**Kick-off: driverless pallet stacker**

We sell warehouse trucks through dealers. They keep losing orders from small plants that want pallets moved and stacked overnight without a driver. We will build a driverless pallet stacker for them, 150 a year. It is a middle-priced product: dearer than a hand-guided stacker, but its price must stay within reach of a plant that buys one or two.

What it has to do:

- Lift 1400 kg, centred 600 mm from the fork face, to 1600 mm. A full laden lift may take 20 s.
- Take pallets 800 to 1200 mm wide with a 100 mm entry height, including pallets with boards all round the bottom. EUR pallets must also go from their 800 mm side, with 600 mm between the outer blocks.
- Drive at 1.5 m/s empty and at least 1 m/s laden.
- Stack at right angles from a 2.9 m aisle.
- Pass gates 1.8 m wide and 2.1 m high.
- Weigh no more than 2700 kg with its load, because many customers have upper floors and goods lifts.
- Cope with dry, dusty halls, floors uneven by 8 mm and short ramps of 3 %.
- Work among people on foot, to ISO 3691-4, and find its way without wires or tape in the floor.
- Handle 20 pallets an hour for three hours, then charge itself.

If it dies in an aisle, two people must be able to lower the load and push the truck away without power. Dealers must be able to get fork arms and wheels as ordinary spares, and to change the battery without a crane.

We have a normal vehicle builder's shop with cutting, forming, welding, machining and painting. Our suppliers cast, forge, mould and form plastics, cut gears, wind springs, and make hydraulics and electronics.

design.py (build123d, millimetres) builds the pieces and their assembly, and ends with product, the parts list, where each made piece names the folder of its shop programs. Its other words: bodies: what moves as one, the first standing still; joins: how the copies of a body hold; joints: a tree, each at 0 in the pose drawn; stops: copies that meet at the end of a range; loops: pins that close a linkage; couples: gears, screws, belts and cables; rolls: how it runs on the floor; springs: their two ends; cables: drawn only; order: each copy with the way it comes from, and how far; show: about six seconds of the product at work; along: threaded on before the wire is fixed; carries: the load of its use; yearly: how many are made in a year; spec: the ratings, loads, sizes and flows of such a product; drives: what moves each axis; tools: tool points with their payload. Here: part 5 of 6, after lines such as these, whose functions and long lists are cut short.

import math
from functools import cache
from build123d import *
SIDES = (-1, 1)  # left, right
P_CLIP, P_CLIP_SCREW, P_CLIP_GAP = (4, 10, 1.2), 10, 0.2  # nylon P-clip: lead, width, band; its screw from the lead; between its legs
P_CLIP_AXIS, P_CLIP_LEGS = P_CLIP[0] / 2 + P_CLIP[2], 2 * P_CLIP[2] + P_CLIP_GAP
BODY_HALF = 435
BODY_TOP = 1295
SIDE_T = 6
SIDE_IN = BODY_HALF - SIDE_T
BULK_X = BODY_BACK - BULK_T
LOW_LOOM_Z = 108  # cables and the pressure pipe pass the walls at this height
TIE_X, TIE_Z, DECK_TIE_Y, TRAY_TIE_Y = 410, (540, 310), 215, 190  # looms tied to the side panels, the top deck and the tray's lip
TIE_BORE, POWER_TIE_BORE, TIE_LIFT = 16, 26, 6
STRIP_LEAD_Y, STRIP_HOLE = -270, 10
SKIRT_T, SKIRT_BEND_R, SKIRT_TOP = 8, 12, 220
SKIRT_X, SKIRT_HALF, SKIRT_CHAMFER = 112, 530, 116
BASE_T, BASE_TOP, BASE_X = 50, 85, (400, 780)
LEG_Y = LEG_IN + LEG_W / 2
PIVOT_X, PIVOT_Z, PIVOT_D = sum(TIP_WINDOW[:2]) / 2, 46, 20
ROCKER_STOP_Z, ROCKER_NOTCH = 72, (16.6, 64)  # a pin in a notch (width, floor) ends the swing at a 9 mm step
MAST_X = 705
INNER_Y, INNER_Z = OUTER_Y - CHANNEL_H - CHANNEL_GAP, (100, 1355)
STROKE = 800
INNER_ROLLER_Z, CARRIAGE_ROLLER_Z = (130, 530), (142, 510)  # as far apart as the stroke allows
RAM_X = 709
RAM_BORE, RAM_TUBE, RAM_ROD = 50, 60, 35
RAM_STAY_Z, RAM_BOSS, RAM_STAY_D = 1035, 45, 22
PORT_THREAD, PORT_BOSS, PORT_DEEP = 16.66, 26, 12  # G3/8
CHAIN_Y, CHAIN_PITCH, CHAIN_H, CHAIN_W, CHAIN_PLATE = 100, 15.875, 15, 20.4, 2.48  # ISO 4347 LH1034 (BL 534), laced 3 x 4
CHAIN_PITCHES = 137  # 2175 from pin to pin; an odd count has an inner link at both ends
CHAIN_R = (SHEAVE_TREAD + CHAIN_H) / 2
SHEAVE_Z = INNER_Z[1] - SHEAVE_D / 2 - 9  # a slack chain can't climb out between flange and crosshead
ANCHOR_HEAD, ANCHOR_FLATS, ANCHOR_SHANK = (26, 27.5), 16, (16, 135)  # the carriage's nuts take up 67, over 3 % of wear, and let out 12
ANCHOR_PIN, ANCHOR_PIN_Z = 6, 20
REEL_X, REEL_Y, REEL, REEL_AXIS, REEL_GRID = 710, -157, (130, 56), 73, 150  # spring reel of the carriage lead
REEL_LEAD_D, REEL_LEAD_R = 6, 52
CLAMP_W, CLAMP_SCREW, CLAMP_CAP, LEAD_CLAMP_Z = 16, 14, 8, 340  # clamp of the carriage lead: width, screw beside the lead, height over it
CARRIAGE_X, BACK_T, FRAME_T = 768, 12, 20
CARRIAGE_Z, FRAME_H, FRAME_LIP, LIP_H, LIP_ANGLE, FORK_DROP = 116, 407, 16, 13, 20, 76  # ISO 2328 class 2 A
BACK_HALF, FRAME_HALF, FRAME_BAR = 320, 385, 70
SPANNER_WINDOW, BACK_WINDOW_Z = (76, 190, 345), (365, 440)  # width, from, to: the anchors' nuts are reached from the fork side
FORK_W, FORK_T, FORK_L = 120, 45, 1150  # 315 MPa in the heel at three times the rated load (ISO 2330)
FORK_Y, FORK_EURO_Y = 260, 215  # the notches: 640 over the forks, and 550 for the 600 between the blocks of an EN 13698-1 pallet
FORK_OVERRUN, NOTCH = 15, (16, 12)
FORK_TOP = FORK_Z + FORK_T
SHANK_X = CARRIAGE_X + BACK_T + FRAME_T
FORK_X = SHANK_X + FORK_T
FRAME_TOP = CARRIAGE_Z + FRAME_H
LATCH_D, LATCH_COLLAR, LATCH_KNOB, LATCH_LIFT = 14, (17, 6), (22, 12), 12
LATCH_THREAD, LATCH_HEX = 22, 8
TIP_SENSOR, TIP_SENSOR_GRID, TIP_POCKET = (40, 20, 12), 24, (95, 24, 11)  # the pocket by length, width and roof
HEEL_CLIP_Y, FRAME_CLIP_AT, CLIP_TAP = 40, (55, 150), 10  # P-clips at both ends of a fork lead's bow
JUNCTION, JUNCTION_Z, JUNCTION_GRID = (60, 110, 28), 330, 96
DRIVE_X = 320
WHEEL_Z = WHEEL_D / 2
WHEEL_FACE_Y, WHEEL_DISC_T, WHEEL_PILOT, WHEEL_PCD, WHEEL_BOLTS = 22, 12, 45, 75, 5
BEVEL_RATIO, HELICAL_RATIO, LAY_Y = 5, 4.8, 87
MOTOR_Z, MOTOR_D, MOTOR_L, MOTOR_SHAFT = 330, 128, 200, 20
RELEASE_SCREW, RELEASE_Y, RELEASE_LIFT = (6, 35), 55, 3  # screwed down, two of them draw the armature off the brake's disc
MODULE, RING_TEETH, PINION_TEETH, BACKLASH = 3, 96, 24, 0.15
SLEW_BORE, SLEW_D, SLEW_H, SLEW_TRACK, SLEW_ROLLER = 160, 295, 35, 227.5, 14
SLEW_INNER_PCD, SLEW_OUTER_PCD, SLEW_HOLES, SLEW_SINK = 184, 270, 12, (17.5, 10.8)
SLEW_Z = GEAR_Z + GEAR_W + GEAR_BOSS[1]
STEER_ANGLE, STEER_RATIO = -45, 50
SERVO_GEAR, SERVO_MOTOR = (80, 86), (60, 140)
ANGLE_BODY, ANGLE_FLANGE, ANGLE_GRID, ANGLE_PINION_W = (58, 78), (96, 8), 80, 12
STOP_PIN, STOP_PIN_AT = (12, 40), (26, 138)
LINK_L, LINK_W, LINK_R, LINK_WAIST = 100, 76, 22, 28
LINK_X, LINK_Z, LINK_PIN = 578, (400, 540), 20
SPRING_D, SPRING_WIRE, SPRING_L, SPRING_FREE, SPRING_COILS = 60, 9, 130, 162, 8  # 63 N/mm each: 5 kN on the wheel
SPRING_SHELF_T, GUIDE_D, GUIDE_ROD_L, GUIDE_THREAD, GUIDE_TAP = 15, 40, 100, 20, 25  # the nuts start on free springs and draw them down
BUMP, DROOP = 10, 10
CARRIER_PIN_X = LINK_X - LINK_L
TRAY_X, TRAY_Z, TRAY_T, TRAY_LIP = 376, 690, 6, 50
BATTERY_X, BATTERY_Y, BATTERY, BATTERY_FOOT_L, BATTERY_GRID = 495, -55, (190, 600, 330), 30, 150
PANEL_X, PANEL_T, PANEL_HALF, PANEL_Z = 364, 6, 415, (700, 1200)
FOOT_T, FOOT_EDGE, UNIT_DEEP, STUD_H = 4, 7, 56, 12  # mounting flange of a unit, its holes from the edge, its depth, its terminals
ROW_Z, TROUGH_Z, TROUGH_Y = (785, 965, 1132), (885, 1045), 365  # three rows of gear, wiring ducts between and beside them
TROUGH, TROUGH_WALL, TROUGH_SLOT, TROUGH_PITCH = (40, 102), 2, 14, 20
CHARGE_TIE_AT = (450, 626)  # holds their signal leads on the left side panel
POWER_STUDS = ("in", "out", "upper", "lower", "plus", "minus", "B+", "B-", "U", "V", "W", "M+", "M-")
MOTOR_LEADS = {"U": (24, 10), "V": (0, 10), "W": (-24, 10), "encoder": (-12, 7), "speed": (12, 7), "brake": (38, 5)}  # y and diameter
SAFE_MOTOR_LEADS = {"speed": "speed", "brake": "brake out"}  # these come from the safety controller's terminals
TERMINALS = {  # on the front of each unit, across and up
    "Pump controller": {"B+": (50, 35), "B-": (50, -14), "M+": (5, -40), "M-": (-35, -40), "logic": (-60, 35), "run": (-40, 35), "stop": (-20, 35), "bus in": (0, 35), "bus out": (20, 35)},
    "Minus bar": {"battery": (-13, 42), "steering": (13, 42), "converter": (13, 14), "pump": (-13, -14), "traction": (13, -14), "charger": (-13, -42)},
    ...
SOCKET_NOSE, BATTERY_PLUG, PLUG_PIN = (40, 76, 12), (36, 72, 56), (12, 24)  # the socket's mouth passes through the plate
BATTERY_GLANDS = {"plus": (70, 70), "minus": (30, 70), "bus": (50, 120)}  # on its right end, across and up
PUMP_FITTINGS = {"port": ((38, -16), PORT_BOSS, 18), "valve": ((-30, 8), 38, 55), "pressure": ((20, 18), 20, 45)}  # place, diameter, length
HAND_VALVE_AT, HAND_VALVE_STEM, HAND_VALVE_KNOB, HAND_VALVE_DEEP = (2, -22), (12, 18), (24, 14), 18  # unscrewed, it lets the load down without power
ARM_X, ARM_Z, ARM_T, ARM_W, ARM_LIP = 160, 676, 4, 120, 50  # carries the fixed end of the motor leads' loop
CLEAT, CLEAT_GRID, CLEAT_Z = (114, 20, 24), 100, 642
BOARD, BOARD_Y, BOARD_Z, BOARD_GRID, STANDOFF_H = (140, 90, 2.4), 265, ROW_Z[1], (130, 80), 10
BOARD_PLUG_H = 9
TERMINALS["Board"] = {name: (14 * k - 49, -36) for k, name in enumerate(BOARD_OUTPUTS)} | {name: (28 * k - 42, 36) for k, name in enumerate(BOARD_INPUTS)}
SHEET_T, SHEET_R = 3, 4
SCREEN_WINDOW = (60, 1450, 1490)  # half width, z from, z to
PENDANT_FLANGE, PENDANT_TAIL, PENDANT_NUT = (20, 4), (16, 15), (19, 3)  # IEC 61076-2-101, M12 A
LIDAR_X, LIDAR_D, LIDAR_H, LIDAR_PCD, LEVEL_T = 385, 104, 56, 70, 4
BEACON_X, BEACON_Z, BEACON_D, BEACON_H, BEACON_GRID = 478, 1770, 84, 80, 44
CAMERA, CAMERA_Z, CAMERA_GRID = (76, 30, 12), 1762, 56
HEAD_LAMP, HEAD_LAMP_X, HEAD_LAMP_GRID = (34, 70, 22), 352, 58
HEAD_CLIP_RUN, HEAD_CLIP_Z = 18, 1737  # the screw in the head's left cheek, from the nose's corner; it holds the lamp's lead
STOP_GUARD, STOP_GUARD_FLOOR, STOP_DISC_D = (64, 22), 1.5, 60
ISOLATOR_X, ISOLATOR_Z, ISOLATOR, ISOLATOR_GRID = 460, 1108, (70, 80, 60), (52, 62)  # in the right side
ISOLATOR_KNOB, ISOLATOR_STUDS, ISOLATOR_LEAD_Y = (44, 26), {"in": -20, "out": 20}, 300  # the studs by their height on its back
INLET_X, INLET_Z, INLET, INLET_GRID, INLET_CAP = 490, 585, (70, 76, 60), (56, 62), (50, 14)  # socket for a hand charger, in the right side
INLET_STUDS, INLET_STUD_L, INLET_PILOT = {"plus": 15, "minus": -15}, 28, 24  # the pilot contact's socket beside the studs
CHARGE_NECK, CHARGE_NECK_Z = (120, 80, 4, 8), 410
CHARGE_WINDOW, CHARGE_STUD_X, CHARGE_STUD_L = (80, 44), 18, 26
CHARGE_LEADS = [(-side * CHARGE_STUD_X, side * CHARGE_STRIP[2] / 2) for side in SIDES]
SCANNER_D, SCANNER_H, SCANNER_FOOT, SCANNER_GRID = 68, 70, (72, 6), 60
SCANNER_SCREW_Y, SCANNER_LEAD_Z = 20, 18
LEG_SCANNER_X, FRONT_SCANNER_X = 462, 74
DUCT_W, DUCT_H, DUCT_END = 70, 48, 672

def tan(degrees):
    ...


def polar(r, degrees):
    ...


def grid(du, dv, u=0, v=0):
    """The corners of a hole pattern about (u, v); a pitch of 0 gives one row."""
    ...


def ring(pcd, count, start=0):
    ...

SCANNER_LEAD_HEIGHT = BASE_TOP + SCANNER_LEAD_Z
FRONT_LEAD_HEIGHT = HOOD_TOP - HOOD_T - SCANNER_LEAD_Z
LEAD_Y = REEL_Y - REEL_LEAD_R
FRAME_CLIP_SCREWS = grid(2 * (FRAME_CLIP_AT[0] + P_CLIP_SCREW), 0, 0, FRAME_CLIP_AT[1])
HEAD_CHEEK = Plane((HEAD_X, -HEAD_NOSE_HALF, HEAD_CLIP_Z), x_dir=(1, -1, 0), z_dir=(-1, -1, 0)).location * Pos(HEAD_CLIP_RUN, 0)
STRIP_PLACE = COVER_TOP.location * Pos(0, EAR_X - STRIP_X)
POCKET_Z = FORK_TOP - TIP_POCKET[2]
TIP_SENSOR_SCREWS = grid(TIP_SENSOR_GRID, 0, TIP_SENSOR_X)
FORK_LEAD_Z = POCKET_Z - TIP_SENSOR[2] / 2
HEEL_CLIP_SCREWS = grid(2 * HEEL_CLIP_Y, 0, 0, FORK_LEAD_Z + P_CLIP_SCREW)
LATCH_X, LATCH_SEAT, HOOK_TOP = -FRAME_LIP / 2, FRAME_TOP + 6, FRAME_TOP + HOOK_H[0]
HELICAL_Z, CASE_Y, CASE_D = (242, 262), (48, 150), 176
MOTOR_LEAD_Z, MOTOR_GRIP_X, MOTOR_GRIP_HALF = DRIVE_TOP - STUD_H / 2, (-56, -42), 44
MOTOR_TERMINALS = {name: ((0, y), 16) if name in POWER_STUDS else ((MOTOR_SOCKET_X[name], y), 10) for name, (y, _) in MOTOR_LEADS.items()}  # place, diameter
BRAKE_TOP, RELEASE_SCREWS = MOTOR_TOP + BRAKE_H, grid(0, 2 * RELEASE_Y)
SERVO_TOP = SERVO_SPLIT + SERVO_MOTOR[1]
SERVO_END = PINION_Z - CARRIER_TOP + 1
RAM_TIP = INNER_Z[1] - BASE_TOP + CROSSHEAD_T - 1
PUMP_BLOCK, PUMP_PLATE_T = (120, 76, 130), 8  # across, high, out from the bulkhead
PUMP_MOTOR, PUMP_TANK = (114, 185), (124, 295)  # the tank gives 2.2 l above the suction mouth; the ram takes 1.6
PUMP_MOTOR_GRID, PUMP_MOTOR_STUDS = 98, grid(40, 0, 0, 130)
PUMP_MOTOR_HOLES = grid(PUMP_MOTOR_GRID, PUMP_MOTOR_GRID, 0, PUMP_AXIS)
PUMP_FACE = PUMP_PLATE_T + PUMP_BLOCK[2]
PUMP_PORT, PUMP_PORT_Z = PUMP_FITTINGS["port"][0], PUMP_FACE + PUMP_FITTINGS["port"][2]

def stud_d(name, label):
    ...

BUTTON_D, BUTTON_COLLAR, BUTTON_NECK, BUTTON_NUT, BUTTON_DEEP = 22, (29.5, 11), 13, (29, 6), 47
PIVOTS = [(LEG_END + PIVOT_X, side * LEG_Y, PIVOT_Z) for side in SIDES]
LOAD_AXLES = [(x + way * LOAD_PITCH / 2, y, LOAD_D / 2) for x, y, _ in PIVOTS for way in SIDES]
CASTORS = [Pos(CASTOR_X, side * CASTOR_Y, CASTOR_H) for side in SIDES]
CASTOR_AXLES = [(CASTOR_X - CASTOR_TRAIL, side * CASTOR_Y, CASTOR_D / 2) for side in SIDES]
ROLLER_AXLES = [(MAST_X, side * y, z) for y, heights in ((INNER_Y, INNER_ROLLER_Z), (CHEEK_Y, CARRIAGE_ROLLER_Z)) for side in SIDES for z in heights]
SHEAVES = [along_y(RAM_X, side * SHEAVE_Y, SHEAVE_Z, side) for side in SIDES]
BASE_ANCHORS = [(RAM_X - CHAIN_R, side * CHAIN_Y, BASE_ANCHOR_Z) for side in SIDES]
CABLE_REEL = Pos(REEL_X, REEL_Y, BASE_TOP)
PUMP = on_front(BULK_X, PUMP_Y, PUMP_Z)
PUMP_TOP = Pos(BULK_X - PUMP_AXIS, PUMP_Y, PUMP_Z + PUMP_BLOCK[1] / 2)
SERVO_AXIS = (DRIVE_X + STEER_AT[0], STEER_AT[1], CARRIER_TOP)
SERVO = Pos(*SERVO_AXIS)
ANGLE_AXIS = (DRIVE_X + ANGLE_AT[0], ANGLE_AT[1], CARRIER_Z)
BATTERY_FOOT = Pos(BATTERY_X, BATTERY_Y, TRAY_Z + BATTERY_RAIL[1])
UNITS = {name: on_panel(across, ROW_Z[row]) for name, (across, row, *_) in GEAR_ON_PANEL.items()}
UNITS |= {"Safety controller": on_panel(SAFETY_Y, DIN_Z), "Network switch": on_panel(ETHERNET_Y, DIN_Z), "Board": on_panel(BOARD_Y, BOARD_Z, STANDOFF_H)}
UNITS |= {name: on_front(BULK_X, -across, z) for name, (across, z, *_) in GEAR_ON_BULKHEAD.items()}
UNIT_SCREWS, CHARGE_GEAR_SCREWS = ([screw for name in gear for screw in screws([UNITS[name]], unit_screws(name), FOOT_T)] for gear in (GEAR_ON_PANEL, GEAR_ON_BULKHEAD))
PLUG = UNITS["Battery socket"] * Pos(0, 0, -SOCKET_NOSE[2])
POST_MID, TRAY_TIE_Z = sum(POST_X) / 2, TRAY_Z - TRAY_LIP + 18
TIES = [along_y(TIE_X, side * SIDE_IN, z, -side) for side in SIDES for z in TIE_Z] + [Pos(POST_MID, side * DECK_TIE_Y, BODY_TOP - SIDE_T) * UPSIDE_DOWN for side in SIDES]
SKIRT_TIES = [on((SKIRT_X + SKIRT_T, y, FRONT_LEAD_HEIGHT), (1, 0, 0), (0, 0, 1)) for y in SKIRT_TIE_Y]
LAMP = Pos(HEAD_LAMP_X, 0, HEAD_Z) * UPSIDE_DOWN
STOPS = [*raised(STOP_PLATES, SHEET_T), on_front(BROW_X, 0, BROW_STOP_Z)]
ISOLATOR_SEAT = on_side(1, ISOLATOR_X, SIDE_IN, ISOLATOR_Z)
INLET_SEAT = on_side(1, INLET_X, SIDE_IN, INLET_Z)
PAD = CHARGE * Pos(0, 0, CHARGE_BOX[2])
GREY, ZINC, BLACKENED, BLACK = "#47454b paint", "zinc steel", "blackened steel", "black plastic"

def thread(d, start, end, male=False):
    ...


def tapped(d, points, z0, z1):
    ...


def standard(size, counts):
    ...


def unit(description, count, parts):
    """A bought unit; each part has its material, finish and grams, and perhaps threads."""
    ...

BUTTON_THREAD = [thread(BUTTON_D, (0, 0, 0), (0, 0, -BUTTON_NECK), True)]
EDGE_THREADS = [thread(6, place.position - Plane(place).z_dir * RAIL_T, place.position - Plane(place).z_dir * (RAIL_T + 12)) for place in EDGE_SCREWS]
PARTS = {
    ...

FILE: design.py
    **standard("ISO4762 M5x10", {"Unit screw": len(UNIT_SCREWS), "Charge gear screw": len(CHARGE_GEAR_SCREWS)}),
    **standard("ISO4762 M5x12", {"Charge pad screw": 4, "Junction box screw": 2, "Leg scanner screw": 8}),
    **standard("ISO4762 M5x16", {"Lidar screw": 3}),
    **standard("ISO4762 M5x30", {"Steering encoder screw": 2, "Cleat screw": 2}),
    **standard("ISO4762 M5x40", {"Carriage clamp screw": 1}),
    **standard("ISO4762 M6x12", {"Charge flange screw": 4}),
    **standard("ISO4762 M6x14", {"Post screw": 4}),
    **standard("ISO4762 M6x16", {"Keeper screw": 6, "Height sensor screw": 2, "Reel screw": 2, "Pallet switch screw": 2, "Edge screw": 6}),
    **standard("ISO4762 M6x20", {"Pump flange screw": 8}),
    **standard("ISO4762 M6x25", {"Steering motor screw": 4}),
    **standard("ISO4762 M8x16", {"Battery screw": 2, "Plate screw": 4, "Pump screw": 4}),
    **standard("ISO4762 M10x16", {"Castor screw": 8}),
    **standard("ISO4762 M10x25", {"End screw": 2}),
    **standard("ISO4762 M10x30", {"Backrest screw": 4}),
    **standard("ISO4762 M10x35", {"Ram foot screw": 2, "Ring gear screw": SLEW_HOLES}),
    **standard("ISO4762 M10x40", {"Slewing ring screw": SLEW_HOLES}),
    **standard("ISO4762 M10x55", {"Flag screw": 2}),
    **standard("ISO4762 M10x70", {"Ram stay screw": 1}),
    **standard("ISO4762 M12x30", {"Wheel screw": WHEEL_BOLTS}),
    **standard("ISO4762 M12x35", {"Gear case screw": 4}),
    **standard("ISO4762 M12x40", {"Guide screw": 2}),
    **standard("ISO7380 M3x6", {"Board screw": 4}),
    **standard("ISO7380 M3x8", {"Display screw": 4, "Head lamp screw": 2}),
    **standard("ISO7380 M4x12", {"Head clip screw": 1}),
    **standard("ISO7380 M5x8", {"Rail screw": 2}),
    **standard("ISO7380 M5x10", {"Radio screw": 2, "Stop plate screw": 8, "Line light screw": 8, "Scanner roof screw": 4}),
    **standard("ISO7380 M5x12", {"Pillar screw": 8, "Front scanner screw": 2}),
    **standard("ISO7380 M5x16", {"Isolator screw": 4, "Inlet screw": 4}),
    **standard("ISO7380 M6x12", {"Cover screw": 4, "Hatch screw": 6}),
    **standard("ISO4026 M8x30", {"Axle set screw": 2}),
    **standard("ISO4032 M4", {"Head clip nut": 1}),
    **standard("ISO4032 M8", {"Charge strip nut": 4}),
    **standard("ROD M12x100", {"Guide stud": 2}),
    **standard("ISO4032 M12", {"Guide nut": 4}),
    **standard("ISO4032 M16", {"Base anchor nut": 2, "Carriage anchor nut": 4}),
    **standard("DIN6799 5", {"Chain pin clip": 4}),
    **standard("CLINCH M5", {"Charge pad nut": 4, "Scanner roof nut": 4}),
    **unit("hardened anchor pin 6 x 29 for leaf chain BL 534, grooved for an E-clip", 4, {"Chain pin": ("hardened steel", BLACKENED, 7)}),
    **unit(f"inner end link of a leaf chain BL 534, 49 kN; two chains of {CHAIN_PITCHES} pitches, {CHAIN_PITCHES * CHAIN_PITCH:.0f} mm from pin to pin", 4, {"Chain link": ("hardened steel", BLACKENED, 33)}),
    **unit("forged fork arm 120 x 45 x 1150, ISO 2328 class 2 A, 1000 kg at 600, with sensor pocket and deep-drilled cable bore 12", 2, {
        "Fork": ("alloy steel 42CrMo4", GREY, 66600, tapped(4, TIP_SENSOR_SCREWS, POCKET_Z, FORK_TOP) + tapped(LATCH_THREAD, [(LATCH_X, 0)], HOOK_TOP, FRAME_TOP)
                 + [thread(4, (0, *point), (CLIP_TAP, *point)) for point in HEEL_CLIP_SCREWS])}),
    **unit("sprung indexing plunger M22 x 1.5, pin 14, stroke 12", 2, {
        "Latch body": ("steel", ZINC, 55, [thread(LATCH_THREAD, (0, 0, HOOK_TOP), (0, 0, FRAME_TOP + 2), True)]), "Fork latch": ("steel", ZINC, 100)}),
    **unit("straight male stud coupling 12 L, G3/8, with nut and cutting ring, 315 bar", 2, {
        "Pipe union": ("steel", ZINC, 70, [thread(PORT_THREAD, (0, 0, 0), (0, 0, 1 - PORT_DEEP), True)])}),
    **unit("hardened dowel pin 12 m6 x 40, steel, ISO 8734", 2, {"Stop pin": ("hardened steel", "steel", 35)}),
    **unit("hardened dowel pin 12 m6 x 40, steel, ISO 8734", 2, {"Rocker stop": ("hardened steel", "steel", 35)}),
    **unit("shim ring 20 x 28 x 1, steel, DIN 988", 8, {"Pad shim": ("steel", "steel", 2.3)}),
    **standard("BEARING 6204", {"Load bearing inner": 8, "Load bearing outer": 8}),
    **unit("double-row angular contact ball bearing 3305-2RS, 25 x 62 x 25.4, static 20 kN", 4, {
        "Sheave bearing inner": ("steel", "steel", 110), "Sheave bearing outer": ("steel", "steel", 240)}),
    **unit("shaft circlip DIN 471 35 x 1.5, groove 33 x 1.6", 8, {"Roller circlip": ("spring steel", BLACKENED, 4)}),
    **unit("spacer sleeve 6.2 x 8 x 4.2, zinc steel", 4, {"Cover sleeve": ("steel", ZINC, 0.6)}),
    **unit("flanged composite bush 20 x 23 x 21.5, flange 30", 8, {"Link bush": ("steel", "bronze", 20)}),
    **unit("wrapped composite bush 20 x 23 x 10", 4, {"Rocker bush": ("steel", "bronze", 8)}),
    **unit("brass board standoff M3 x 10 with a 6 mm stud", 4, {
        "Standoff": ("brass", "brass", 2, [thread(3, (0, 0, 0), (0, 0, -6), True), *tapped(3, [(0, 0)], STANDOFF_H, STANDOFF_H - 7)])}),
    **unit("rubber grommet 18 x 24 for an 8 mm wall", 2, {"Bulkhead grommet": ("rubber", "black rubber", 4)}),
    **unit("rubber grommet 18 x 24 for an 8 mm wall", 2, {"Skirt grommet": ("rubber", "black rubber", 4)}),
    **unit("rubber grommet 18 x 24 for a 6 mm wall", 2, {"Side grommet": ("rubber", "black rubber", 4)}),
    **unit("rubber grommet 18 x 24 for a 6 mm wall", 2, {"Plate grommet": ("rubber", "black rubber", 4)}),
    **unit("rubber grommet 18 x 24 for a 3 mm wall", 2, {"Duct grommet": ("rubber", "black rubber", 3)}),
    **unit("rubber blanking grommet 56 for a 6 mm wall", 2, {"Access plug": ("rubber", "black rubber", 13)}),
    **unit("self-adhesive tie mount 28 x 28 with a cable tie 4.8", len(TIES + SKIRT_TIES) + 1, {"Tie mount": ("PA6", BLACK, 4)}),
    **unit("self-adhesive tie mount 28 x 28 with a long cable tie 4.8", 2, {"Power tie mount": ("PA6", BLACK, 4)}),
    **unit("self-adhesive slotted wiring duct 40 x 100 with lid, 690 long", 2, {"Row duct": ("PVC", "grey plastic", 340)}),
    **unit("self-adhesive slotted wiring duct 40 x 100 with lid, 500 long", 2, {"Side duct": ("PVC", "grey plastic", 330)}),
    **unit("split cable cleat for six leads, two screws M5", 1, {"Lead cleat": ("PA6", BLACK, 52)}),
    **unit("nylon P-clip 4 mm, 10 wide, M4, black", 4, {"Fork lead clip": ("PA6", BLACK, 0.55)}),
    **unit("nylon P-clip 4 mm, 10 wide, M4, black", 1, {"Head clip": ("PA6", BLACK, 0.55)}),
    **unit("cable clamp for 6 mm, 23 off its face, one screw M5", 1, {"Carriage clamp": ("PA6", BLACK, 13)}),
    **unit("spring cable reel with slip rings, 6 cores, 24 V, 2 m pay-out", 1, {"Cable reel": ("plastic", BLACK, 1200)}),
    **unit("pallet truck load roller 80 x 70, polyurethane on steel, seats 47 x 14, 750 kg", 4, {
        "Load hub": ("steel", "steel", 850), "Load tyre": ("polyurethane", "#8a2b1e plastic", 170)}),
    **unit("heavy plate castor with swivel, polyurethane wheel 125 x 50, 170 high, 550 kg", 2, {
        "Castor plate": ("steel", ZINC, 1100), "Castor fork": ("steel", ZINC, 1500), "Castor wheel": ("polyurethane", "#8a2b1e plastic", 1200)}),
    **unit("drive wheel 230 x 75, polyurethane on cast iron, 5 holes on PCD 75, 1100 kg", 1, {
        "Drive hub": ("cast iron", "black paint", 5300), "Drive tyre": ("polyurethane", "#8a2b1e plastic", 1150)}),
    **unit("mast roller bearing 35 x 81.5 x 30, sealed, hardened, static 48 kN", 8, {"Roller inner": ("steel", "steel", 260), "Mast roller": ("steel", "steel", 700)}),
    **unit("bolted crossed roller bearing 160 x 295 x 35, static 173 kN", 1, {
        "Slewing ring outer": ("steel", "steel", 6546), "Slewing ring inner": ("steel", "steel", 4854, tapped(10, ring(SLEW_INNER_PCD, SLEW_HOLES), 0, SLEW_H))}),
    **unit("vertical drive unit, AC motor 24 V 1.5 kW with helical-bevel gearbox 24:1, 16 N m spring brake 24 V 30 W with two release screws, and two-channel safety encoder", 1, {
        "Gear case": ("cast iron", "black paint", 22000), "Wheel seal": ("rubber NBR", "black rubber", 25), "Wheel bearing": ("steel", "steel", 430),
        "Wheel tail bearing": ("steel", "steel", 230), "Lay bearing": (2, "steel", "steel", 150), "Motor bearing": (2, "steel", "steel", 106),
        "Wheel shaft": ("steel", "steel", 4400, tapped(12, ring(WHEEL_PCD, WHEEL_BOLTS), -WHEEL_FACE_Y, -42)), "Lay shaft": ("steel", "steel", 2900),
        "Traction rotor": ("steel", "steel", 4500), "Traction stator": ("steel", "copper", 6500), "Traction motor": ("aluminium", "aluminium", 2400),
        "Traction brake": ("steel", BLACKENED, 3400, tapped(RELEASE_SCREW[0], RELEASE_SCREWS, BRAKE_TOP, BRAKE_TOP - RELEASE_SCREW[1] - 1)),
        "Brake release screw": (2, "steel", "red paint", 10, [thread(RELEASE_SCREW[0], (0, 0, 0), (0, 0, -RELEASE_SCREW[1]), True)]), "Traction encoder": ("plastic", BLACK, 300)}),
    **unit("servo gear motor 24 V 400 W with encoder, planetary gearbox 50:1, keyed shaft 20 and a handwheel on its second shaft end", 1, {
        "Steering gearbox": ("steel", BLACKENED, 1900), "Steering motor": ("aluminium", "black paint", 1200), "Steering rotor": ("steel", "steel", 445),
        "Steering handwheel": ("aluminium", "red paint", 63),
        "Steering output": ("steel", "steel", 1300, tapped(10, [(0, 0)], SERVO_END, SERVO_END + 24))}),
    **unit("absolute multi-turn safety encoder 58 mm, 24 V, with its pinion module 3, 24 teeth", 1, {
        "Steering encoder": ("aluminium", "aluminium", 420, tapped(5, grid(ANGLE_GRID, 0), 0, -ANGLE_FLANGE[1])), "Encoder pinion": ("acetal (POM)", "white plastic", 90)}),
    **unit("single-acting hydraulic cylinder 50/35 x 800, 210 bar, G3/8 with pipe-burst valve, and a breather on the rod side", 1, {
        "Ram barrel": ("steel", "black paint", 9000, [thread(10, (-RAM_BOSS, 0, RAM_STAY_Z - BASE_TOP), (-RAM_ROD / 2 - 4, 0, RAM_STAY_Z - BASE_TOP)),
                                                       thread(PORT_THREAD, (-RAM_BOSS, 0, LOW_LOOM_Z - BASE_TOP), (PORT_DEEP - RAM_BOSS, 0, LOW_LOOM_Z - BASE_TOP))]),
        "Ram rod": ("steel", "chrome", 9700, tapped(10, [(0, 0)], RAM_TIP, RAM_TIP - 24))}),
    **unit("hydraulic manifold with gear pump 6.8 l/min, relief valve 210 bar, proportional lowering valve 24 V 18 W, throttled hand lowering valve and pressure sensor", 1, {
        "Pump block": ("aluminium", "aluminium", 4600, [thread(6, (u, side * PUMP_BLOCK[1] / 2, z), (u, side * (PUMP_BLOCK[1] / 2 - 16), z)) for side in SIDES for u, z in PUMP_MOTOR_HOLES]
                       + tapped(PORT_THREAD, [PUMP_PORT], PUMP_PORT_Z, PUMP_PORT_Z - PORT_DEEP) + tapped(HAND_VALVE_STEM[0], [HAND_VALVE_AT], PUMP_FACE, PUMP_FACE - HAND_VALVE_DEEP - 2)),
        "Lowering knob": ("steel", "red paint", 75, [thread(HAND_VALVE_STEM[0], (0, 0, 0), (0, 0, -HAND_VALVE_DEEP), True)])}),
    **unit("oil tank 3 l for a power pack, with its O-ring and breather, filled", 1, {"Pump tank": ("HDPE", "white plastic", 2700)}),
    **unit("DC pump motor 24 V 3 kW, frame 114", 1, {"Pump motor": ("steel", "black paint", 9500)}),
    **unit("draw-wire sensor 2000 mm, 24 V, 0-10 V output", 1, {"Height sensor": ("aluminium", "aluminium", 450)}),
    **unit("swivel stud M6 for the end of a steel wire rope", 1, {"Wire end": ("stainless steel", "steel", 14, [thread(6, (0, 0, 0), (0, 0, -10), True)])}),
    **unit("flat inductive proximity switch 24 V, 10 mm range", 3, {"Proximity switch": ("plastic", BLACK, 35)}),
    **unit("flat photoelectric sensor 24 V, 300 mm range, with a 2 m lead and an M8 plug", 2, {"Tip sensor": ("plastic", BLACK, 20)}),
    **unit("capacitive pallet switch 24 V, 15 mm range, with its head below its flange", 1, {"Pallet switch": ("plastic", BLACK, 130)}),
    **unit("sensor junction box, 4 x M8, 24 V", 1, {"Junction box": ("plastic", BLACK, 150)}),
    **unit("LiFePO4 traction battery 24 V 180 Ah with protection circuit, thermistors and CAN, 360 A peak", 1, {"Battery": ("steel", "#30343a paint", 58000)}),
    **unit("battery plug 24 V 320 A, keyed, with pilot contacts", 1, {"Battery plug": ("plastic", "grey plastic", 320)}),
    **unit("battery socket 24 V 320 A, keyed, with pilot contacts", 1, {"Battery socket": ("plastic", "grey plastic", 420)}),
    **unit("charging socket 24 V 80 A with cap and a pilot contact that any plug opens, for a hand charger", 1, {"Charge inlet": ("plastic", BLACK, 350, tapped(5, grid(*INLET_GRID), 0, -13))}),
    **unit("DC pump motor controller 24 V 250 A with ramps, current limit, overheating cut-out and safe torque off", 1, {"Pump controller": ("aluminium", "aluminium", 1300)}),
    **unit("AC motor controller 24 V 250 A with brake output and safe torque off", 1, {"Traction controller": ("aluminium", "aluminium", 1700)}),
    **unit("servo drive 24 V 50 A with safe torque off", 1, {"Steering controller": ("aluminium", "aluminium", 550)}),
    **unit("DC contactor 24 V 400 A with mirror contact", 3, {"Contactor": ("plastic", BLACK, 600)}),
    **unit("DC voltage monitoring relay 24 V with two fused measuring inputs", 1, {"Strip monitor": ("plastic", "grey plastic", 160)}),
    **unit("precharge resistor 47 ohm 25 W, 24 V", 1, {"Precharge resistor": ("aluminium", "aluminium", 180)}),
    **unit("insulated busbar 24 V 400 A, six studs M8", 1, {"Minus bar": ("plastic", BLACK, 550)}),
    **unit("terminal box 24 V with two keyed M12 sockets", 1, {"Cover socket": ("plastic", BLACK, 140)}),
    **unit("isolated DC/DC converter 24 V to 24 V 15 A, fused input, key enable, fused outputs", 1, {"Converter": ("aluminium", "aluminium", 600)}),
    **unit("fuse holder with ANL fuse 355 A", 1, {"Fuse holder": ("plastic", BLACK, 180)}),
    **unit("fuse holder with ANL fuse 200 A", 1, {"Pump fuse": ("plastic", BLACK, 180)}),
    **unit("two-way fuse holder with MIDI fuses 50 A and 30 A", 1, {"Branch fuses": ("plastic", BLACK, 150)}),
    **unit("two-way fuse holder with MIDI fuses 125 A and 80 A", 1, {"Charge fuses": ("plastic", BLACK, 170)}),
    **unit("battery isolator switch 400 A", 1, {"Isolator": ("plastic", "#c0281e plastic", 400, tapped(5, grid(*ISOLATOR_GRID), 0, -13))}),
    **unit("fanless navigation computer 24 V 35 W", 1, {"Computer": ("aluminium", "black paint", 1600)}),
    **unit("safety controller 24 V 8 W with two encoder inputs, CAN and five two-channel relay outputs 6 A, for a top-hat rail", 1, {"Safety controller": ("plastic", "#f0c800 plastic", 750)}),
    **unit("Ethernet switch 24 V 3 W for a top-hat rail", 1, {"Network switch": ("plastic", "grey plastic", 220)}),
    **unit("top-hat rail EN 60715 35 x 7.5, 280 long", 1, {"Top-hat rail": ("steel", ZINC, 92)}),
    **unit("panel socket for a hand control, M12 A-coded, 8 poles, 24 V 2 A, with its nut M16 x 1.5", 1, {
        "Pendant socket": ("brass", "nickel", 21, [thread(PENDANT_TAIL[0], (0, 0, 0), (0, 0, -PENDANT_TAIL[1]), True) | {"pitch": 1.5}]),
        "Pendant nut": ("brass", "nickel", 2.8, [thread(PENDANT_TAIL[0], (0, 0, 0), (0, 0, -PENDANT_NUT[1])) | {"pitch": 1.5}])}),
    **unit("touch display 10.1 inch, 24 V 8 W", 1, {"Display": ("plastic", BLACK, 850), "Display glass": ("glass", "#7f9cf0 plastic", 115)}),
    **unit("illuminated push button 22 mm, 24 V, 1 NO", 2, {"Button": ("plastic", BLACK, 25, BUTTON_THREAD), "Button lens": ("plastic", "#e0281e plastic", 4)}),
    **unit("key switch 22 mm, 24 V, 2 NO", 1, {"Key switch": ("plastic", BLACK, 40, BUTTON_THREAD), "Key": ("brass", "nickel", 20)}),
    **unit("battery charge gauge 24 V 1 W for a 22 mm hole", 1, {"Gauge": ("plastic", BLACK, 30, BUTTON_THREAD), "Gauge glass": ("PC", "#ff7a30 plastic", 2)}),
    **unit("emergency stop mushroom button for a 22 mm hole, 24 V, two break contacts", 2, {"Stop button": ("plastic", BLACK, 32, BUTTON_THREAD), "Stop head": ("plastic", "#c81e14 plastic", 14)}),
    **unit("low emergency stop button, head 30, for a 22 mm hole, 24 V, two break contacts", 1, {
        "Brow stop button": ("plastic", BLACK, 32, BUTTON_THREAD), "Brow stop head": ("plastic", "#c81e14 plastic", 8)}),
    **unit("yellow disc 60 for a 22 mm emergency stop button", 1, {"Stop disc": ("plastic", "#f0b400 plastic", 4)}),
    **unit("ring nut M22 x 1.5 for 22 mm buttons", 7, {"Button nut": ("plastic", BLACK, 2, tapped(BUTTON_D, [(0, 0)], 0, -BUTTON_NUT[1]))}),
    **unit("guard ring for a 22 mm emergency stop button", 2, {"Stop guard": ("plastic", "#f0b400 plastic", 24)}),
    **unit("3D navigation lidar 360 degrees, 24 V 9 W", 1, {"Lidar": ("aluminium", "black paint", 830, tapped(5, ring(LIDAR_PCD, 3), 0, 11))}),
    **unit("safety laser scanner 275 degrees, 24 V 4 W, with an M12 plug on a 400 mm lead", 3, {
        "Scanner": ("aluminium", "black paint", 220, tapped(5, grid(0, 2 * SCANNER_SCREW_Y), 0, 10)), "Scanner window": ("PC", BLACK, 130)}),
    **unit("depth camera 5 V 3 W, USB", 1, {"Camera": ("aluminium", "black paint", 60, tapped(4, grid(CAMERA_GRID, 0), 0, 8))}),
    **unit("amber LED beacon with sounder 24 V 5 W", 1, {"Beacon base": ("plastic", BLACK, 110, tapped(4, grid(BEACON_GRID, 0), 0, 10)), "Beacon dome": ("PC", "#ffa010 plastic", 120)}),
    **unit("red LED marker lamp 24 V 2 W", 1, {"Head lamp": ("plastic", BLACK, 35), "Head lamp lens": ("PC", "#e0281e plastic", 9)}),
    **unit("red LED line light 24 V 10 W on its tilting bracket", 2, {"Line light": ("aluminium", "black paint", 280), "Line lens": ("PC", "#e0281e plastic", 20)}),
    **unit("self-adhesive LED status strip 24 V 6 W, 580 long", 1, {"Light strip": ("PC", "#ff5a30 plastic", 65)}),
    **unit("Wi-Fi client with aerial, 24 V 4 W", 1, {"Radio": ("plastic", BLACK, 190)}),
    **unit("safety contact edge 56 x 44 on its carrier rail, 24 V, with 8k2 end resistor", 1, {"Contact edge": ("rubber EPDM", "black rubber", 3400, EDGE_THREADS)}),
    **unit("insulating body of a two-pole charging contact, 60 V", 1, {"Charge pad": ("plastic", "#2f8f4a plastic", 420)}),
    **unit("copper charging contact 170 x 30 with an M8 stud, 100 A", 2, {
        "Charge strip": ("copper", "copper", 280, [thread(8, (CHARGE_STUD_X, 0, 0), (CHARGE_STUD_X, 0, -CHARGE_STUD_L), True)])}),
}
for springy in ("Roller circlip", "Chain pin clip", "Fork lead clip", "Head clip"):
    PARTS[springy][1]["flexible"] = True
PARTS["Base plate"][1]["threads"] = tapped(ANCHOR_SHANK[0], [point[:2] for point in BASE_ANCHORS], 0, -BASE_T)
PARTS["Fork frame"][1]["threads"] = tapped(4, FRAME_CLIP_SCREWS, FRAME_T, FRAME_T - CLIP_TAP)
PARTS["Spring guide"][1]["threads"] = tapped(12, [(0, 0)], 0, GUIDE_TAP) + tapped(12, [(0, 0)], SPRING_L - BUMP, SPRING_L - BUMP - GUIDE_TAP)
PARTS["Chain anchor"][1]["threads"] = [thread(ANCHOR_SHANK[0], (0, 0, -ANCHOR_SHANK[1]), (0, 0, 0), True)]


def every(*names):
    """All copies of each piece named; a single copy stands for itself."""
    return [copy for name in names for copy in ([f"{name}-{k + 1}" for k in range(PARTS[name][0])] if name in PARTS else [name])]


def share(k, shares, *names):
    """The k-th of so many equal shares of the copies of each piece."""
    return [copy for name in names for copy in every(name)[k * PARTS[name][0] // shares:(k + 1) * PARTS[name][0] // shares]]


def joined(kind, *pairs):
    """Joins between the copies of two pieces, dealt out evenly."""
    joins = []
    for pair in pairs:
        a, b = (every(name) if isinstance(name, str) else name for name in pair)
        count = max(len(a), len(b))
        joins += [[a[k * len(a) // count], b[k * len(b) // count], kind] for k in range(count)]
    return joins


# ---------------------------------------------------------------- bodies, joins and joints

HANDS = ("left", "right")
ROLLER_PARTS = ("Roller stub", "Roller inner", "Roller circlip", "Pad shim", "Side pad")
DRIVE_UNIT = ("Gear case", "Wheel seal", "Wheel bearing", "Wheel tail bearing", "Lay bearing", "Motor bearing", "Traction stator", "Traction motor", "Traction brake",
              "Brake release screw", "Traction encoder")

BODIES = {
    "frame": ["Base plate-1"],
    "inner mast": every("Inner channel", "Inner tie", "Crosshead", "Sheave lug", "Sheave bearing inner", "Sheave spacer", "Sheave washer", "Sheave pin",
                        "Ram rod", "End washer-1", "End screw-1") + share(0, 2, *ROLLER_PARTS) + share(0, 3, "Pin keeper", "Keeper screw"),
    "carriage": every("Carriage back", "Fork frame", "Carriage cheek", "Chain lug", "Carriage anchor nut", "Backrest", "Backrest screw", "Wire end", "Carriage clamp",
                      "Carriage clamp screw", "Junction box", "Junction box screw", "Pallet switch", "Pallet switch screw")
    + share(1, 2, *ROLLER_PARTS, "Chain anchor", "Chain link", "Chain pin", "Chain pin clip", "Fork lead clip", "Fork clip screw"),
    **{f"{hand} fork": share(k, 2, "Fork", "Latch body", "Tip sensor", "Tip sensor screw") + share(k, 4, "Fork lead clip", "Fork clip screw") for k, hand in enumerate(HANDS)},
    **{f"{hand} latch": share(k, 2, "Fork latch") for k, hand in enumerate(HANDS)},
    **{f"{hand} rocker": share(k, 2, "Rocker", "Rocker bush", "Load axle", "Load bearing inner", "Load spacer", "Load washer") for k, hand in enumerate(HANDS)},
    "lower link": share(0, 2, "Link", "Link bush"),
    "upper link": share(1, 2, "Link", "Link bush"),
    "carrier": every("Carrier", "Carrier lug", "Spring guide", "Guide screw", "Guide stud", "Guide nut", "Slewing ring outer", "Slewing ring screw", "Steering gearbox",
                     "Steering motor", "Steering motor screw", "Steering encoder", "Steering encoder screw", "Stop pin")
    + share(1, 2, "Link pin") + share(2, 3, "Pin keeper", "Keeper screw", "Proximity switch", "Switch screw"),
    "turntable": every("Slewing ring inner", "Ring gear", "Ring gear screw", "Steering flag", "Flag sleeve", "Flag screw", "Gear case screw", *DRIVE_UNIT),
    "pinion": every("Pinion", "Steering output", "End washer-2", "End screw-2"),
    "encoder pinion": every("Encoder pinion"),
    "steering rotor": every("Steering rotor", "Steering handwheel"),
    "drive wheel": every("Drive hub", "Drive tyre", "Wheel screw", "Wheel shaft"),
    "lay shaft": every("Lay shaft"),
    "traction rotor": every("Traction rotor"),
    **{f"{hand} sheave": share(k, 2, "Sheave", "Sheave bearing outer") for k, hand in enumerate(HANDS)},
    **{f"{hand} castor": share(k, 2, "Castor fork") for k, hand in enumerate(HANDS)},
    **{f"{hand} castor wheel": share(k, 2, "Castor wheel") for k, hand in enumerate(HANDS)},
    **{f"load wheel {k + 1}": share(k, 4, "Load hub", "Load tyre", "Load bearing outer") for k in range(4)},
    **{f"mast roller {k + 1}": share(k, 8, "Mast roller") for k in range(8)},
}

KEPT_PINS = every("Sheave pin", "Link pin")
BODY_SIDES = ["Left side-1", "Right side-1"]

JOINS = joined(
    "weld",  # MAG; the bumper's long seams are stitched, the cover's tabs welded from the inside only
    ("Leg", "Base plate"), ("Leg cap", "Leg"), ("Leg tip", "Leg"), ("Bulkhead", "Base plate"), (BODY_SIDES, "Base plate"), (BODY_SIDES, "Bulkhead"),
    ("Top deck", "Bulkhead"), ("Top deck", BODY_SIDES), ("Skirt end", BODY_SIDES), ("Skirt end", "Skirt"), ("Skirt deck", "Skirt"), ("Skirt deck", BODY_SIDES),
    ("Castor shelf", "Skirt"), ("Castor shelf", "Skirt end"), ("Bumper ledge", "Skirt"), ("Bumper rail", "Bumper ledge"), ("Scanner hood", "Skirt"),
    ("Cable duct", "Base plate"), ("Cable duct", BODY_SIDES), ("Duct end", "Cable duct"), ("Battery tray", "Bulkhead"), ("Battery tray", BODY_SIDES),
    ("Panel lug", BODY_SIDES), ("Cover tab", BODY_SIDES), ("Outer channel", "Base plate"), ("Mast strap", "Outer channel"), ("Mast strap", "Bulkhead"),
    ("Tie lug", "Outer channel"), ("Tie lug", "Top tie"), ("Frame lug", "Bulkhead"), ("Frame lug", "Battery tray"), ("Spring shelf", "Bulkhead"), ("Spring shelf", "Frame lug"),
    ("Battery rail", "Battery tray"), ("Battery stop", "Battery tray"), ("Lead arm", "Battery tray"), ("Inner tie", "Inner channel"), ("Crosshead", "Inner channel"), ("Sheave lug", "Crosshead"),
    ("Roller stub", every("Inner channel", "Carriage cheek")), ("Fork frame", "Carriage back"), ("Carriage cheek", "Carriage back"), ("Chain lug", "Carriage back"),
    ("Chain lug", "Carriage cheek"), ("Carrier lug", "Carrier"), ("Pin keeper", KEPT_PINS),
    ("Post", "Post foot"), ("Post back", "Post"), ("Screen bracket", "Post"), ("Screen back", "Post"), ("Screen wrap", "Screen back"), ("Screen floor", "Screen wrap"),
    ("Pillar", every("Screen back", "Head floor")), ("Head floor", "Post"), ("Head wall", "Head floor"), ("Head back", "Head wall"),
    ("Charge neck", "Charge flange"), ("Charge back", "Charge neck"), ("Charge box", "Charge back"),
) + joined(
    "press",
    ("Load bearing outer", "Load hub"), ("Sheave bearing outer", "Sheave"), ("Link bush", "Link"), ("Side pad", "Roller stub"), ("Stop pin", "Carrier"), ("Charge pad nut", "Charge box"),
    ("Scanner roof nut", "Cable duct"), ("Rocker bush", "Rocker"), ("Rocker stop", "Leg tip"), ("Battery plug", "Battery socket"), ("Steering handwheel", "Steering rotor"),
    *[(share(k, 2, "Load axle"), rocker) for k in (0, 1) for rocker in share(k, 2, "Rocker")],
) + joined(
    "crimp",  # cutting rings
    ("Pipe union", "Pressure pipe"),
) + joined(
    "glue",  # adhesive tape
    ("Light strip", "Cover"), (every("Tie mount")[:4], BODY_SIDES), (every("Tie mount")[4:6], "Top deck"), ("Tie mount-7", "Left side"),
    (every("Tie mount")[7:], "Skirt"), ("Power tie mount", "Battery tray"), (every("Row duct", "Side duct"), "Controller plate"),
) + joined(
    "glue",  # thread-locking compound; every other screw of drive, mast and forks has it too
    ("Guide stud", "Spring guide"), ("Axle set screw", "Leg tip"), ("End screw", ["Ram rod-1", "Steering output-1"]),
) + joined(
    "snap",
    (every("Safety controller", "Network switch"), "Top-hat rail"), ("Roller circlip", "Roller stub"), ("Chain pin clip", "Chain pin"), ("Skirt grommet", "Skirt"), ("Duct grommet", "Duct end"),
    ("Bulkhead grommet", "Bulkhead"), ("Side grommet", BODY_SIDES), ("Plate grommet", "Controller plate"), ("Access plug", "Right side"),
)

X, Y, Z = [1, 0, 0], [0, 1, 0], [0, 0, 1]


def hinge(name, carrier, moves, at, axis, **more):
    return {"name": name, "type": "hinge", "on": carrier, "moves": moves, "at": list(at), "axis": axis, **more}


def idler(body, carrier, at, axis):
    return hinge(body, carrier, body, at, axis)


SWING = [round(math.degrees(math.asin(rise / LINK_L)), 2) for rise in (-DROOP, BUMP)]
ROCK = round(math.degrees(math.asin((ROCKER_NOTCH[0] - STOP_PIN[0]) / 2 / (ROCKER_STOP_Z - PIVOT_Z))), 1)
FORK_TRAVEL = [FORK_EURO_Y - FORK_Y - FORK_OVERRUN, FORK_OVERRUN]
JOINTS = [
    {"name": "lift", "type": "slide", "on": "frame", "moves": "inner mast", "at": [RAM_X, 0, INNER_Z[1]], "axis": Z, "range": [0, STROKE]},
    {"name": "carriage", "type": "slide", "on": "inner mast", "moves": "carriage", "at": [MAST_X, 0, CARRIAGE_ROLLER_Z[0]], "axis": Z, "range": [0, STROKE]},
    *[{"name": f"{hand} fork", "type": "slide", "on": "carriage", "moves": f"{hand} fork", "at": [SHANK_X, side * FORK_Y, FRAME_TOP], "axis": [0, side, 0], "range": FORK_TRAVEL,
       "after": {f"{hand} latch": LATCH_LIFT}, "holds_by": [latch, "Fork frame-1"]} for side, hand, latch in zip(SIDES, HANDS, every("Fork latch"))],
    *[{"name": f"{hand} latch", "type": "slide", "on": f"{hand} fork", "moves": f"{hand} latch", "at": [SHANK_X + LATCH_X, side * FORK_Y, LATCH_SEAT], "axis": Z,
       "range": [0, LATCH_LIFT], "holds_by": "hand"} for side, hand in zip(SIDES, HANDS)],
    hinge("suspension", "frame", "lower link", (LINK_X, 0, LINK_Z[0]), Y, range=SWING),
    hinge("upper link", "frame", "upper link", (LINK_X, 0, LINK_Z[1]), Y, range=SWING),
    hinge("carrier", "lower link", "carrier", (CARRIER_PIN_X, 0, LINK_Z[0]), [0, -1, 0], range=SWING),
    hinge("steering", "carrier", "turntable", (DRIVE_X, 0, SLEW_Z), Z, range=[-90, 90]),
    idler("pinion", "carrier", SERVO_AXIS, Z),
    idler("encoder pinion", "carrier", ANGLE_AXIS, Z),
    idler("steering rotor", "carrier", SERVO_AXIS, Z),
    hinge("traction", "turntable", "drive wheel", (DRIVE_X, 0, WHEEL_Z), Y),
    idler("lay shaft", "turntable", (DRIVE_X, LAY_Y, HELICAL_Z[0]), Z),
    idler("traction rotor", "turntable", (DRIVE_X, 0, MOTOR_Z), Z),
    *[idler(f"{hand} sheave", "inner mast", place.position, Y) for hand, place in zip(HANDS, SHEAVES)],
    *[idler(f"{hand} castor", "frame", place.position, Z) for hand, place in zip(HANDS, CASTORS)],
    *[idler(f"{hand} castor wheel", f"{hand} castor", point, Y) for hand, point in zip(HANDS, CASTOR_AXLES)],
    *[hinge(f"{hand} rocker", "frame", f"{hand} rocker", point, Y, range=[-ROCK, ROCK], holds_by="load") for hand, point in zip(HANDS, PIVOTS)],
    *[idler(f"load wheel {k + 1}", f"{HANDS[k // 2]} rocker", point, Y) for k, point in enumerate(LOAD_AXLES)],
    *[idler(f"mast roller {k + 1}", "inner mast" if k < 4 else "carriage", point, Y) for k, point in enumerate(ROLLER_AXLES)],
]

COUPLES = [
    # The chains lift the carriage; they also turn the sheaves, and the channels the mast rollers, which stand as free hinges
    {"follows": "carriage", "drive": "lift", "ratio": 1, "cable": True},
    {"follows": "pinion", "drive": "steering", "ratio": -RING_TEETH / PINION_TEETH, "between": ["Pinion-1", "Ring gear-1"]},
    {"follows": "encoder pinion", "drive": "steering", "ratio": -RING_TEETH / PINION_TEETH, "between": ["Encoder pinion-1", "Ring gear-1"]},
    {"follows": "steering rotor", "drive": "pinion", "ratio": STEER_RATIO, "between": ["Steering rotor-1", "Steering output-1"], "unit": True},
    {"follows": "lay shaft", "drive": "traction", "ratio": BEVEL_RATIO, "between": ["Lay shaft-1", "Wheel shaft-1"], "unit": True},
    {"follows": "traction rotor", "drive": "lay shaft", "ratio": -HELICAL_RATIO, "between": ["Traction rotor-1", "Lay shaft-1"], "unit": True},
]

# ---------------------------------------------------------------- cables and chains

STUD_TOP = UNIT_DEEP + STUD_H
DUCT_LANES = (85, 95)  # the leads lie so far off the plate in its ducts
OVER_Z, BELOW_Z, UNDER_Z = 1225, 615, 250  # over the plate, below the tray, under the carrier
LOOP_X, LOOP_Z = 215, 450  # the rising leg and the bottom of the motor leads' loop
TIE_SLOTS = ring(9.6, 5)
SCREEN_LOOM_Z = sum(SCREEN_WINDOW[1:]) / 2
RED, DARK, PALE, ORANGE = "#b0201a rubber", "black rubber", "grey rubber", "#d86a10 rubber"
SAFE = "Safety controller"


def bend_radius(d):
    return 3.1 * d + 1


def cable(d, finish, *route):
    """A cable through its corners, each rounded to three diameters; a body's name holds for the corners after it."""
    body, stations = "frame", []
    for item in route:
        if isinstance(item, str):
            body = item
        elif not stations or (Vector(item) - stations[-1][1]).length > 1:
            stations.append((body, Vector(item)))
    ways = [(b - a).normalized() for (_, a), (_, b) in zip(stations, stations[1:])]
    through = [(*stations[0], ways[0])]
    for (body, corner), before, after in zip(stations[1:], ways, ways[1:]):
        cut = bend_radius(d) * tan(before.get_angle(after) / 2)
        through += [(body, corner - before * cut, before), (body, corner + after * cut, after)][cut < 1:]
    through.append((*stations[-1], ways[-1]))
    return {"d": d, "finish": finish, "through": [[body, [round(v, 1) for v in point], [round(v, 3) for v in way]] for body, point, way in through]}


def at(place, u=0, v=0, z=0):
    return tuple((place * Pos(u, v, z)).position)


def terminal(name, label):
    return at(UNITS[name], *TERMINALS[name][label], BOARD[2] + BOARD_PLUG_H if name == "Board" else STUD_TOP)


def tap(start, lane):
    """A unit's terminal, and the corner before it at x = lane."""
    x, y, z = terminal(*start)
    return [(x, y, z), (lane, y, z)]


def jumper(d, finish, start, end):
    """Straight from one stud to its neighbour."""
    a, b = (Vector(terminal(*stud)) + (STUD_H - d / 2 - 1, 0, 0) for stud in (start, end))
    way = (b - a).normalized()
    return cable(d, finish, a + way * stud_d(*start) / 2, b - way * stud_d(*end) / 2)


def bow(d, finish, start, end, lane):
    """A power cable that stands by its own stiffness, over the ducts."""
    return cable(d, finish, *tap(start, lane), *tap(end, lane)[::-1])


def lead(d, finish, start, lane, y, z, *route):
    """From a terminal along its lane to (y, z), then on."""
    return cable(d, finish, *tap(start, lane), (lane, y, z), *route)


def into_duct(d, start):
    """From a terminal through the nearest slot of a row duct; the leads from further off lie over the others."""
    _, y, z = terminal(*start)
    duct, (low, high) = TROUGH_Z[z > ROW_Z[1] - 1], DUCT_LANES
    lane = PANEL_X - min(max(STUD_TOP + bend_radius(d), low + abs(z - duct) / 6 - 8), high)
    return [*tap(start, lane), (lane, TROUGH_PITCH * round(y / TROUGH_PITCH), duct)]


def by_ducts(out, back):
    """From one way into a row duct to another, round by a side duct if the rows differ."""
    (x0, y0, z0), (x1, y1, z1) = out[-1], back[-1]
    y = math.copysign(TROUGH_Y, y0 + y1)
    return [*out, *([(x0, y, z0), (x1, y, z1)] if z0 != z1 else []), *back[::-1]]


def patch(d, finish, start, end):
    return cable(d, finish, *by_ducts(into_duct(d, start), into_duct(d, end)))


def ducted(d, start, side, slot, z, *route):
    """By the ducts to one side, and out of that duct's upper or lower mouth to the height z."""
    out = into_duct(d, start)
    (x, _, duct), y = out[-1], side * (TROUGH_Y + 6 * slot - 12)
    return cable(d, PALE, *out, (x, y, duct), (x, y, z), *route)


def tied_lead(d, start, side, slot, *route):
    """Down the inside of a side panel through its two ties, in one of five places of the loom."""
    u, v = TIE_SLOTS[slot]
    x, y, z = TIE_X + u, side * (SIDE_IN - TIE_LIFT - TIE_BORE / 2) + v, BELOW_Z - 6 * slot
    return ducted(d, start, side, slot, z, (x, y, z), (x, y, UNDER_Z), *route)


def post_lead(d, start, side, slot, y, z, *route):
    """Through a tie under the top deck and up the post at y."""
    u, v = TIE_SLOTS[slot]
    x, edge, under = POST_MID + u, side * (TROUGH_Y + 6 * slot - 12), BODY_TOP - SIDE_T - TIE_LIFT - TIE_BORE / 2 + v
    return ducted(d, start, side, slot, OVER_Z + 10, (x, edge, OVER_Z + 10), (x, side * (DECK_TIE_Y + 45), under), (x, y, under), (x, y, z), *route)


def side_lead(start, side, slot, x, end):
    """Over the plate and down behind a side panel at x."""
    y = side * (TROUGH_Y + 7)
    return ducted(4, start, side, slot, OVER_Z, (x, y, OVER_Z), (x, y, end[2]), (end[0], y, end[2]), end)


def button_lead(start, side, slot, y, place):
    x, *rest = end = at(place, z=-BUTTON_DEEP)
    return post_lead(4, start, side, slot, y, SCREEN_LOOM_Z, (x + 20, y, SCREEN_LOOM_Z), (x + 20, *rest), end)


def battery_lead(d, finish, pole):
    """From its gland to the plug, long enough for the plug to be drawn."""
    (u, v), end = BATTERY_GLANDS[pole], at(PLUG, *TERMINALS["Battery socket"][pole], -BATTERY_PLUG[2])
    x, y, z = at(BATTERY_FOOT, u, BATTERY[1] / 2 + STUD_H, v)
    return cable(d, finish, (x, y, z), (x, end[1], z), (x, *end[1:]), end)


def isolator_lead(start, lane, label):
    x, y, z = at(ISOLATOR_SEAT, 0, ISOLATOR_STUDS[label], -ISOLATOR[2] - STUD_H)
    return lead(14, RED, start, lane, ISOLATOR_LEAD_Y, z, (x, ISOLATOR_LEAD_Y, z), (x, y, z))


def motor_lead(name):
    """Held by the cleat and by the motor's grip; the loop between them hangs free and follows the steering."""
    (y, d), ((u, _), stud), cleat = MOTOR_LEADS[name], MOTOR_TERMINALS[name], ARM_X - CLEAT[2] / 2
    if name in SAFE_MOTOR_LEADS:
        lane, z = PANEL_X - DUCT_LANES[1], ROW_Z[0] + 30
        slot = (lane, TROUGH_PITCH * round(y / TROUGH_PITCH), TROUGH_Z[0])
        out = [*by_ducts(into_duct(d, (SAFE, SAFE_MOTOR_LEADS[name])), [(lane, y, z), slot]), (cleat, y, z)]
    else:
        out = tap(("Traction controller", name), cleat)
    return cable(d, ORANGE if name in POWER_STUDS else PALE, *out, (cleat, y, LOOP_Z), (LOOP_X, y, LOOP_Z),
                 "turntable", (LOOP_X, y, MOTOR_LEAD_Z), (DRIVE_X + u - stud / 2, y, MOTOR_LEAD_Z))


def servo_lead(d, name, lane, drop):
    x, y, z = at(SERVO, 0, -SERVO_MOTOR[0] / 2 - STUD_H, SERVO_TOP - drop)
    return lead(d, DARK, ("Steering controller", name), lane, y - 50, z, "carrier", (x, y - 50, z), (x, y, z))


def strip_lead(finish, contactor, point):
    """From its contactor through the bracket to a lug between the two nuts on a charging strip's stud."""
    x, stud_y, stud_z = at(PAD, *point, -CHARGE_STUD_L + 5)
    start, lane, z = (contactor, "out"), min(x, BULK_X - STUD_TOP - 50), max(stud_z, CHARGE_NECK_Z - 6)
    return cable(12, finish, *tap(start, lane), (x, terminal(*start)[1], z), (x, stud_y, z), (x, stud_y, stud_z))


def inlet_stud(pole, lug):
    """The place of the first or second lug on a stud of the charging socket."""
    x, y, z = at(INLET_SEAT, 0, INLET_STUDS[pole], -INLET[2] - 7 - 14 * lug)
    return x - 6, y, z


def charge_leads():
    """The strips and the socket each have a fuse behind the isolator; two leads cross along the tray's lip."""
    lip, lane = TRAY_X - TIE_LIFT - POWER_TIE_BORE / 2, 250
    socket_plus, bar_lug, strip_lug = inlet_stud("plus", 0), inlet_stud("minus", 0), inlet_stud("minus", 1)
    upper, lower, fuse_y = TRAY_TIE_Z + 6, TRAY_TIE_Z - 6, terminal("Charge fuses", "socket out")[1]
    plus, minus = (terminal(f"{pole} contactor", "in") for pole in ("Plus", "Minus"))
    return [
        bow(14, RED, ("Main contactor", "in"), ("Charge fuses", "socket in"), 192),
        jumper(14, RED, ("Charge fuses", "socket in"), ("Charge fuses", "strips in")),
        lead(12, RED, ("Charge fuses", "socket out"), lane, fuse_y, upper, (lip, fuse_y, upper), (lip, socket_plus[1], upper), (lip, socket_plus[1], socket_plus[2] - 20), socket_plus),
        lead(12, DARK, ("Minus bar", "charger"), lane - 20, *bar_lug[1:], bar_lug),
        lead(12, RED, ("Charge fuses", "strips out"), lane - 16, *plus[1:], plus),
        cable(12, DARK, minus, (lip, *minus[1:]), (lip, minus[1], lower), (lip, strip_lug[1] - 14, lower), (lip, strip_lug[1] - 14, strip_lug[2] - 14), strip_lug),
        strip_lead(RED, "Plus contactor", CHARGE_LEADS[1]),
        strip_lead(DARK, "Minus contactor", CHARGE_LEADS[0]),
        jumper(5, RED, ("Plus contactor", "out"), ("Strip monitor", "plus strip")),
        jumper(5, DARK, ("Minus contactor", "out"), ("Strip monitor", "minus strip")),
    ]


def charge_signal(slot, label, *end):
    """Under the tray, through the tie on the left side panel, and down to a terminal on the bulkhead."""
    (u, v), (tie_x, tie_z) = TIE_SLOTS[slot], CHARGE_TIE_AT
    lane, y, z = BULK_X - STUD_TOP - 30 - 2 * v, TIE_LIFT + TIE_BORE / 2 - SIDE_IN + v, tie_z + u
    return ducted(4, (SAFE, label), -1, slot, z, (tie_x - 40, y, z), (lane, y, z), (lane, terminal(*end)[1], z), *tap(end, lane)[::-1])


def inlet_pilot_lead():
    x, y, z = end = at(INLET_SEAT, INLET_PILOT, 0, -INLET[2] - STUD_H)
    return ducted(4, (SAFE, "inlet"), 1, 0, z - 50, (x, y - 26, z - 50), (x, y - 26, z), end)


def head_lamp_lead():
    """Along the head's left cheek, through its clip."""
    z = HEAD_CLIP_Z + P_CLIP_SCREW
    along = [at(HEAD_CHEEK, run, P_CLIP_SCREW, -SHEET_T - P_CLIP_AXIS) for run in (50, -12)]
    return post_lead(4, ("Board", "head lamp"), -1, 2, -68, z, *along, (HEAD_LAMP_X, 0, z), at(LAMP))


def leg_scanner_lead(side, hand):
    x, y, z = LEG_SCANNER_X, side * (SIDE_IN - 44), LOW_LOOM_Z
    return tied_lead(5, (SAFE, f"{hand} scanner"), side, 1, (x, y, UNDER_Z - 70), (x, y, z), (x, side * (BODY_HALF + 40), z),
                     (x, side * (DUCT_END - 40), SCANNER_LEAD_HEIGHT), (x, side * (LEG_Y - SCANNER_D / 2), SCANNER_LEAD_HEIGHT))


def front_scanner_lead():
    """Down beside the castor's shelf, then along the skirt through its two ties."""
    down, x, z = (200, 220), SKIRT_X + SKIRT_T + TIE_LIFT + TIE_BORE / 2, FRONT_LEAD_HEIGHT
    return tied_lead(5, (SAFE, "front scanner"), 1, 2, (*down, UNDER_Z), (*down, z), (x, down[1], z), (x, 0, z), (FRONT_SCANNER_X + SCANNER_D / 2, 0, z))


def fork_lead(side, hand, sensor):
    """In the blade's bore to a clip on the heel; the bow from there to the clip on the frame lets the fork be shifted."""
    behind, before, inside = SHANK_X - P_CLIP_AXIS, SHANK_X + P_CLIP_AXIS, SHANK_X - 6
    bore_y, free_y, clip_y, box_z = side * (FORK_Y + 2), side * (FORK_Y - FORK_W / 2 - 15), side * FRAME_CLIP_AT[0], JUNCTION_Z - 25
    return cable(4, PALE, f"{hand} fork", at(sensor, -TIP_SENSOR[0] / 2, 0, TIP_SENSOR[2] / 2), (FORK_X, bore_y, FORK_LEAD_Z), (behind, bore_y, FORK_LEAD_Z), (behind, free_y, FORK_LEAD_Z),
                 "carriage", *[(before, clip_y, z) for z in (FORK_TOP + 5, FRAME_CLIP_AT[1] + P_CLIP[1], CARRIAGE_Z + FRAME_BAR + 10)],
                 (inside, clip_y, box_z), (inside, side * JUNCTION[0] / 2, box_z))


def carriage_lead():
    window, x, z = sum(BACK_WINDOW_Z) / 2, SHANK_X - FRAME_T / 2, JUNCTION_Z + 20
    return cable(REEL_LEAD_D, DARK, at(CABLE_REEL, 0, -REEL_LEAD_R, REEL_AXIS + REEL[0] / 2), "carriage", (REEL_X, LEAD_Y, LEAD_CLAMP_Z - CLAMP_W), (REEL_X, LEAD_Y, window),
                 (x, LEAD_Y + 10, window), (x, -80, z), (x, -JUNCTION[0] / 2, z))


def chain(fixed, moving):
    start, end = ([x, y, z + ANCHOR_PIN_Z + CHAIN_PITCH + CHAIN_H / 2] for x, y, z in (fixed, moving))
    sheave = [["inner mast", [RAM_X - u, fixed[1], SHEAVE_Z + v], [round(v / CHAIN_R, 3), 0, round(u / CHAIN_R, 3)]] for u, v in (polar(CHAIN_R, a) for a in range(0, 181, 45))]
    return {"d": CHAIN_H, "finish": BLACKENED, "through": [["frame", start, Z], *sheave, ["carriage", end, [0, 0, -1]]]}


def pump_lead(start, slot, fitting):
    point, _, length = PUMP_FITTINGS[fitting]
    _, y, z = end = at(PUMP, *point, PUMP_FACE + length)
    return ducted(4, start, 1, slot, z, (PANEL_X - 40, y, z), end)


PUMP_STUDS = [at(PUMP_TOP, -PUMP_MOTOR[0] / 2 - STUD_H, y, z) for y, z in PUMP_MOTOR_STUDS]
STOP_BACKS = [at(place, z=STOP_GUARD_FLOOR - BUTTON_DEEP) for place in STOPS]
STRIP_END = at(STRIP_PLACE, STRIP_LEAD_Y)
ANGLE_SOCKET = at(Pos(*ANGLE_AXIS), z=ANGLE_BODY[1] + STUD_H)
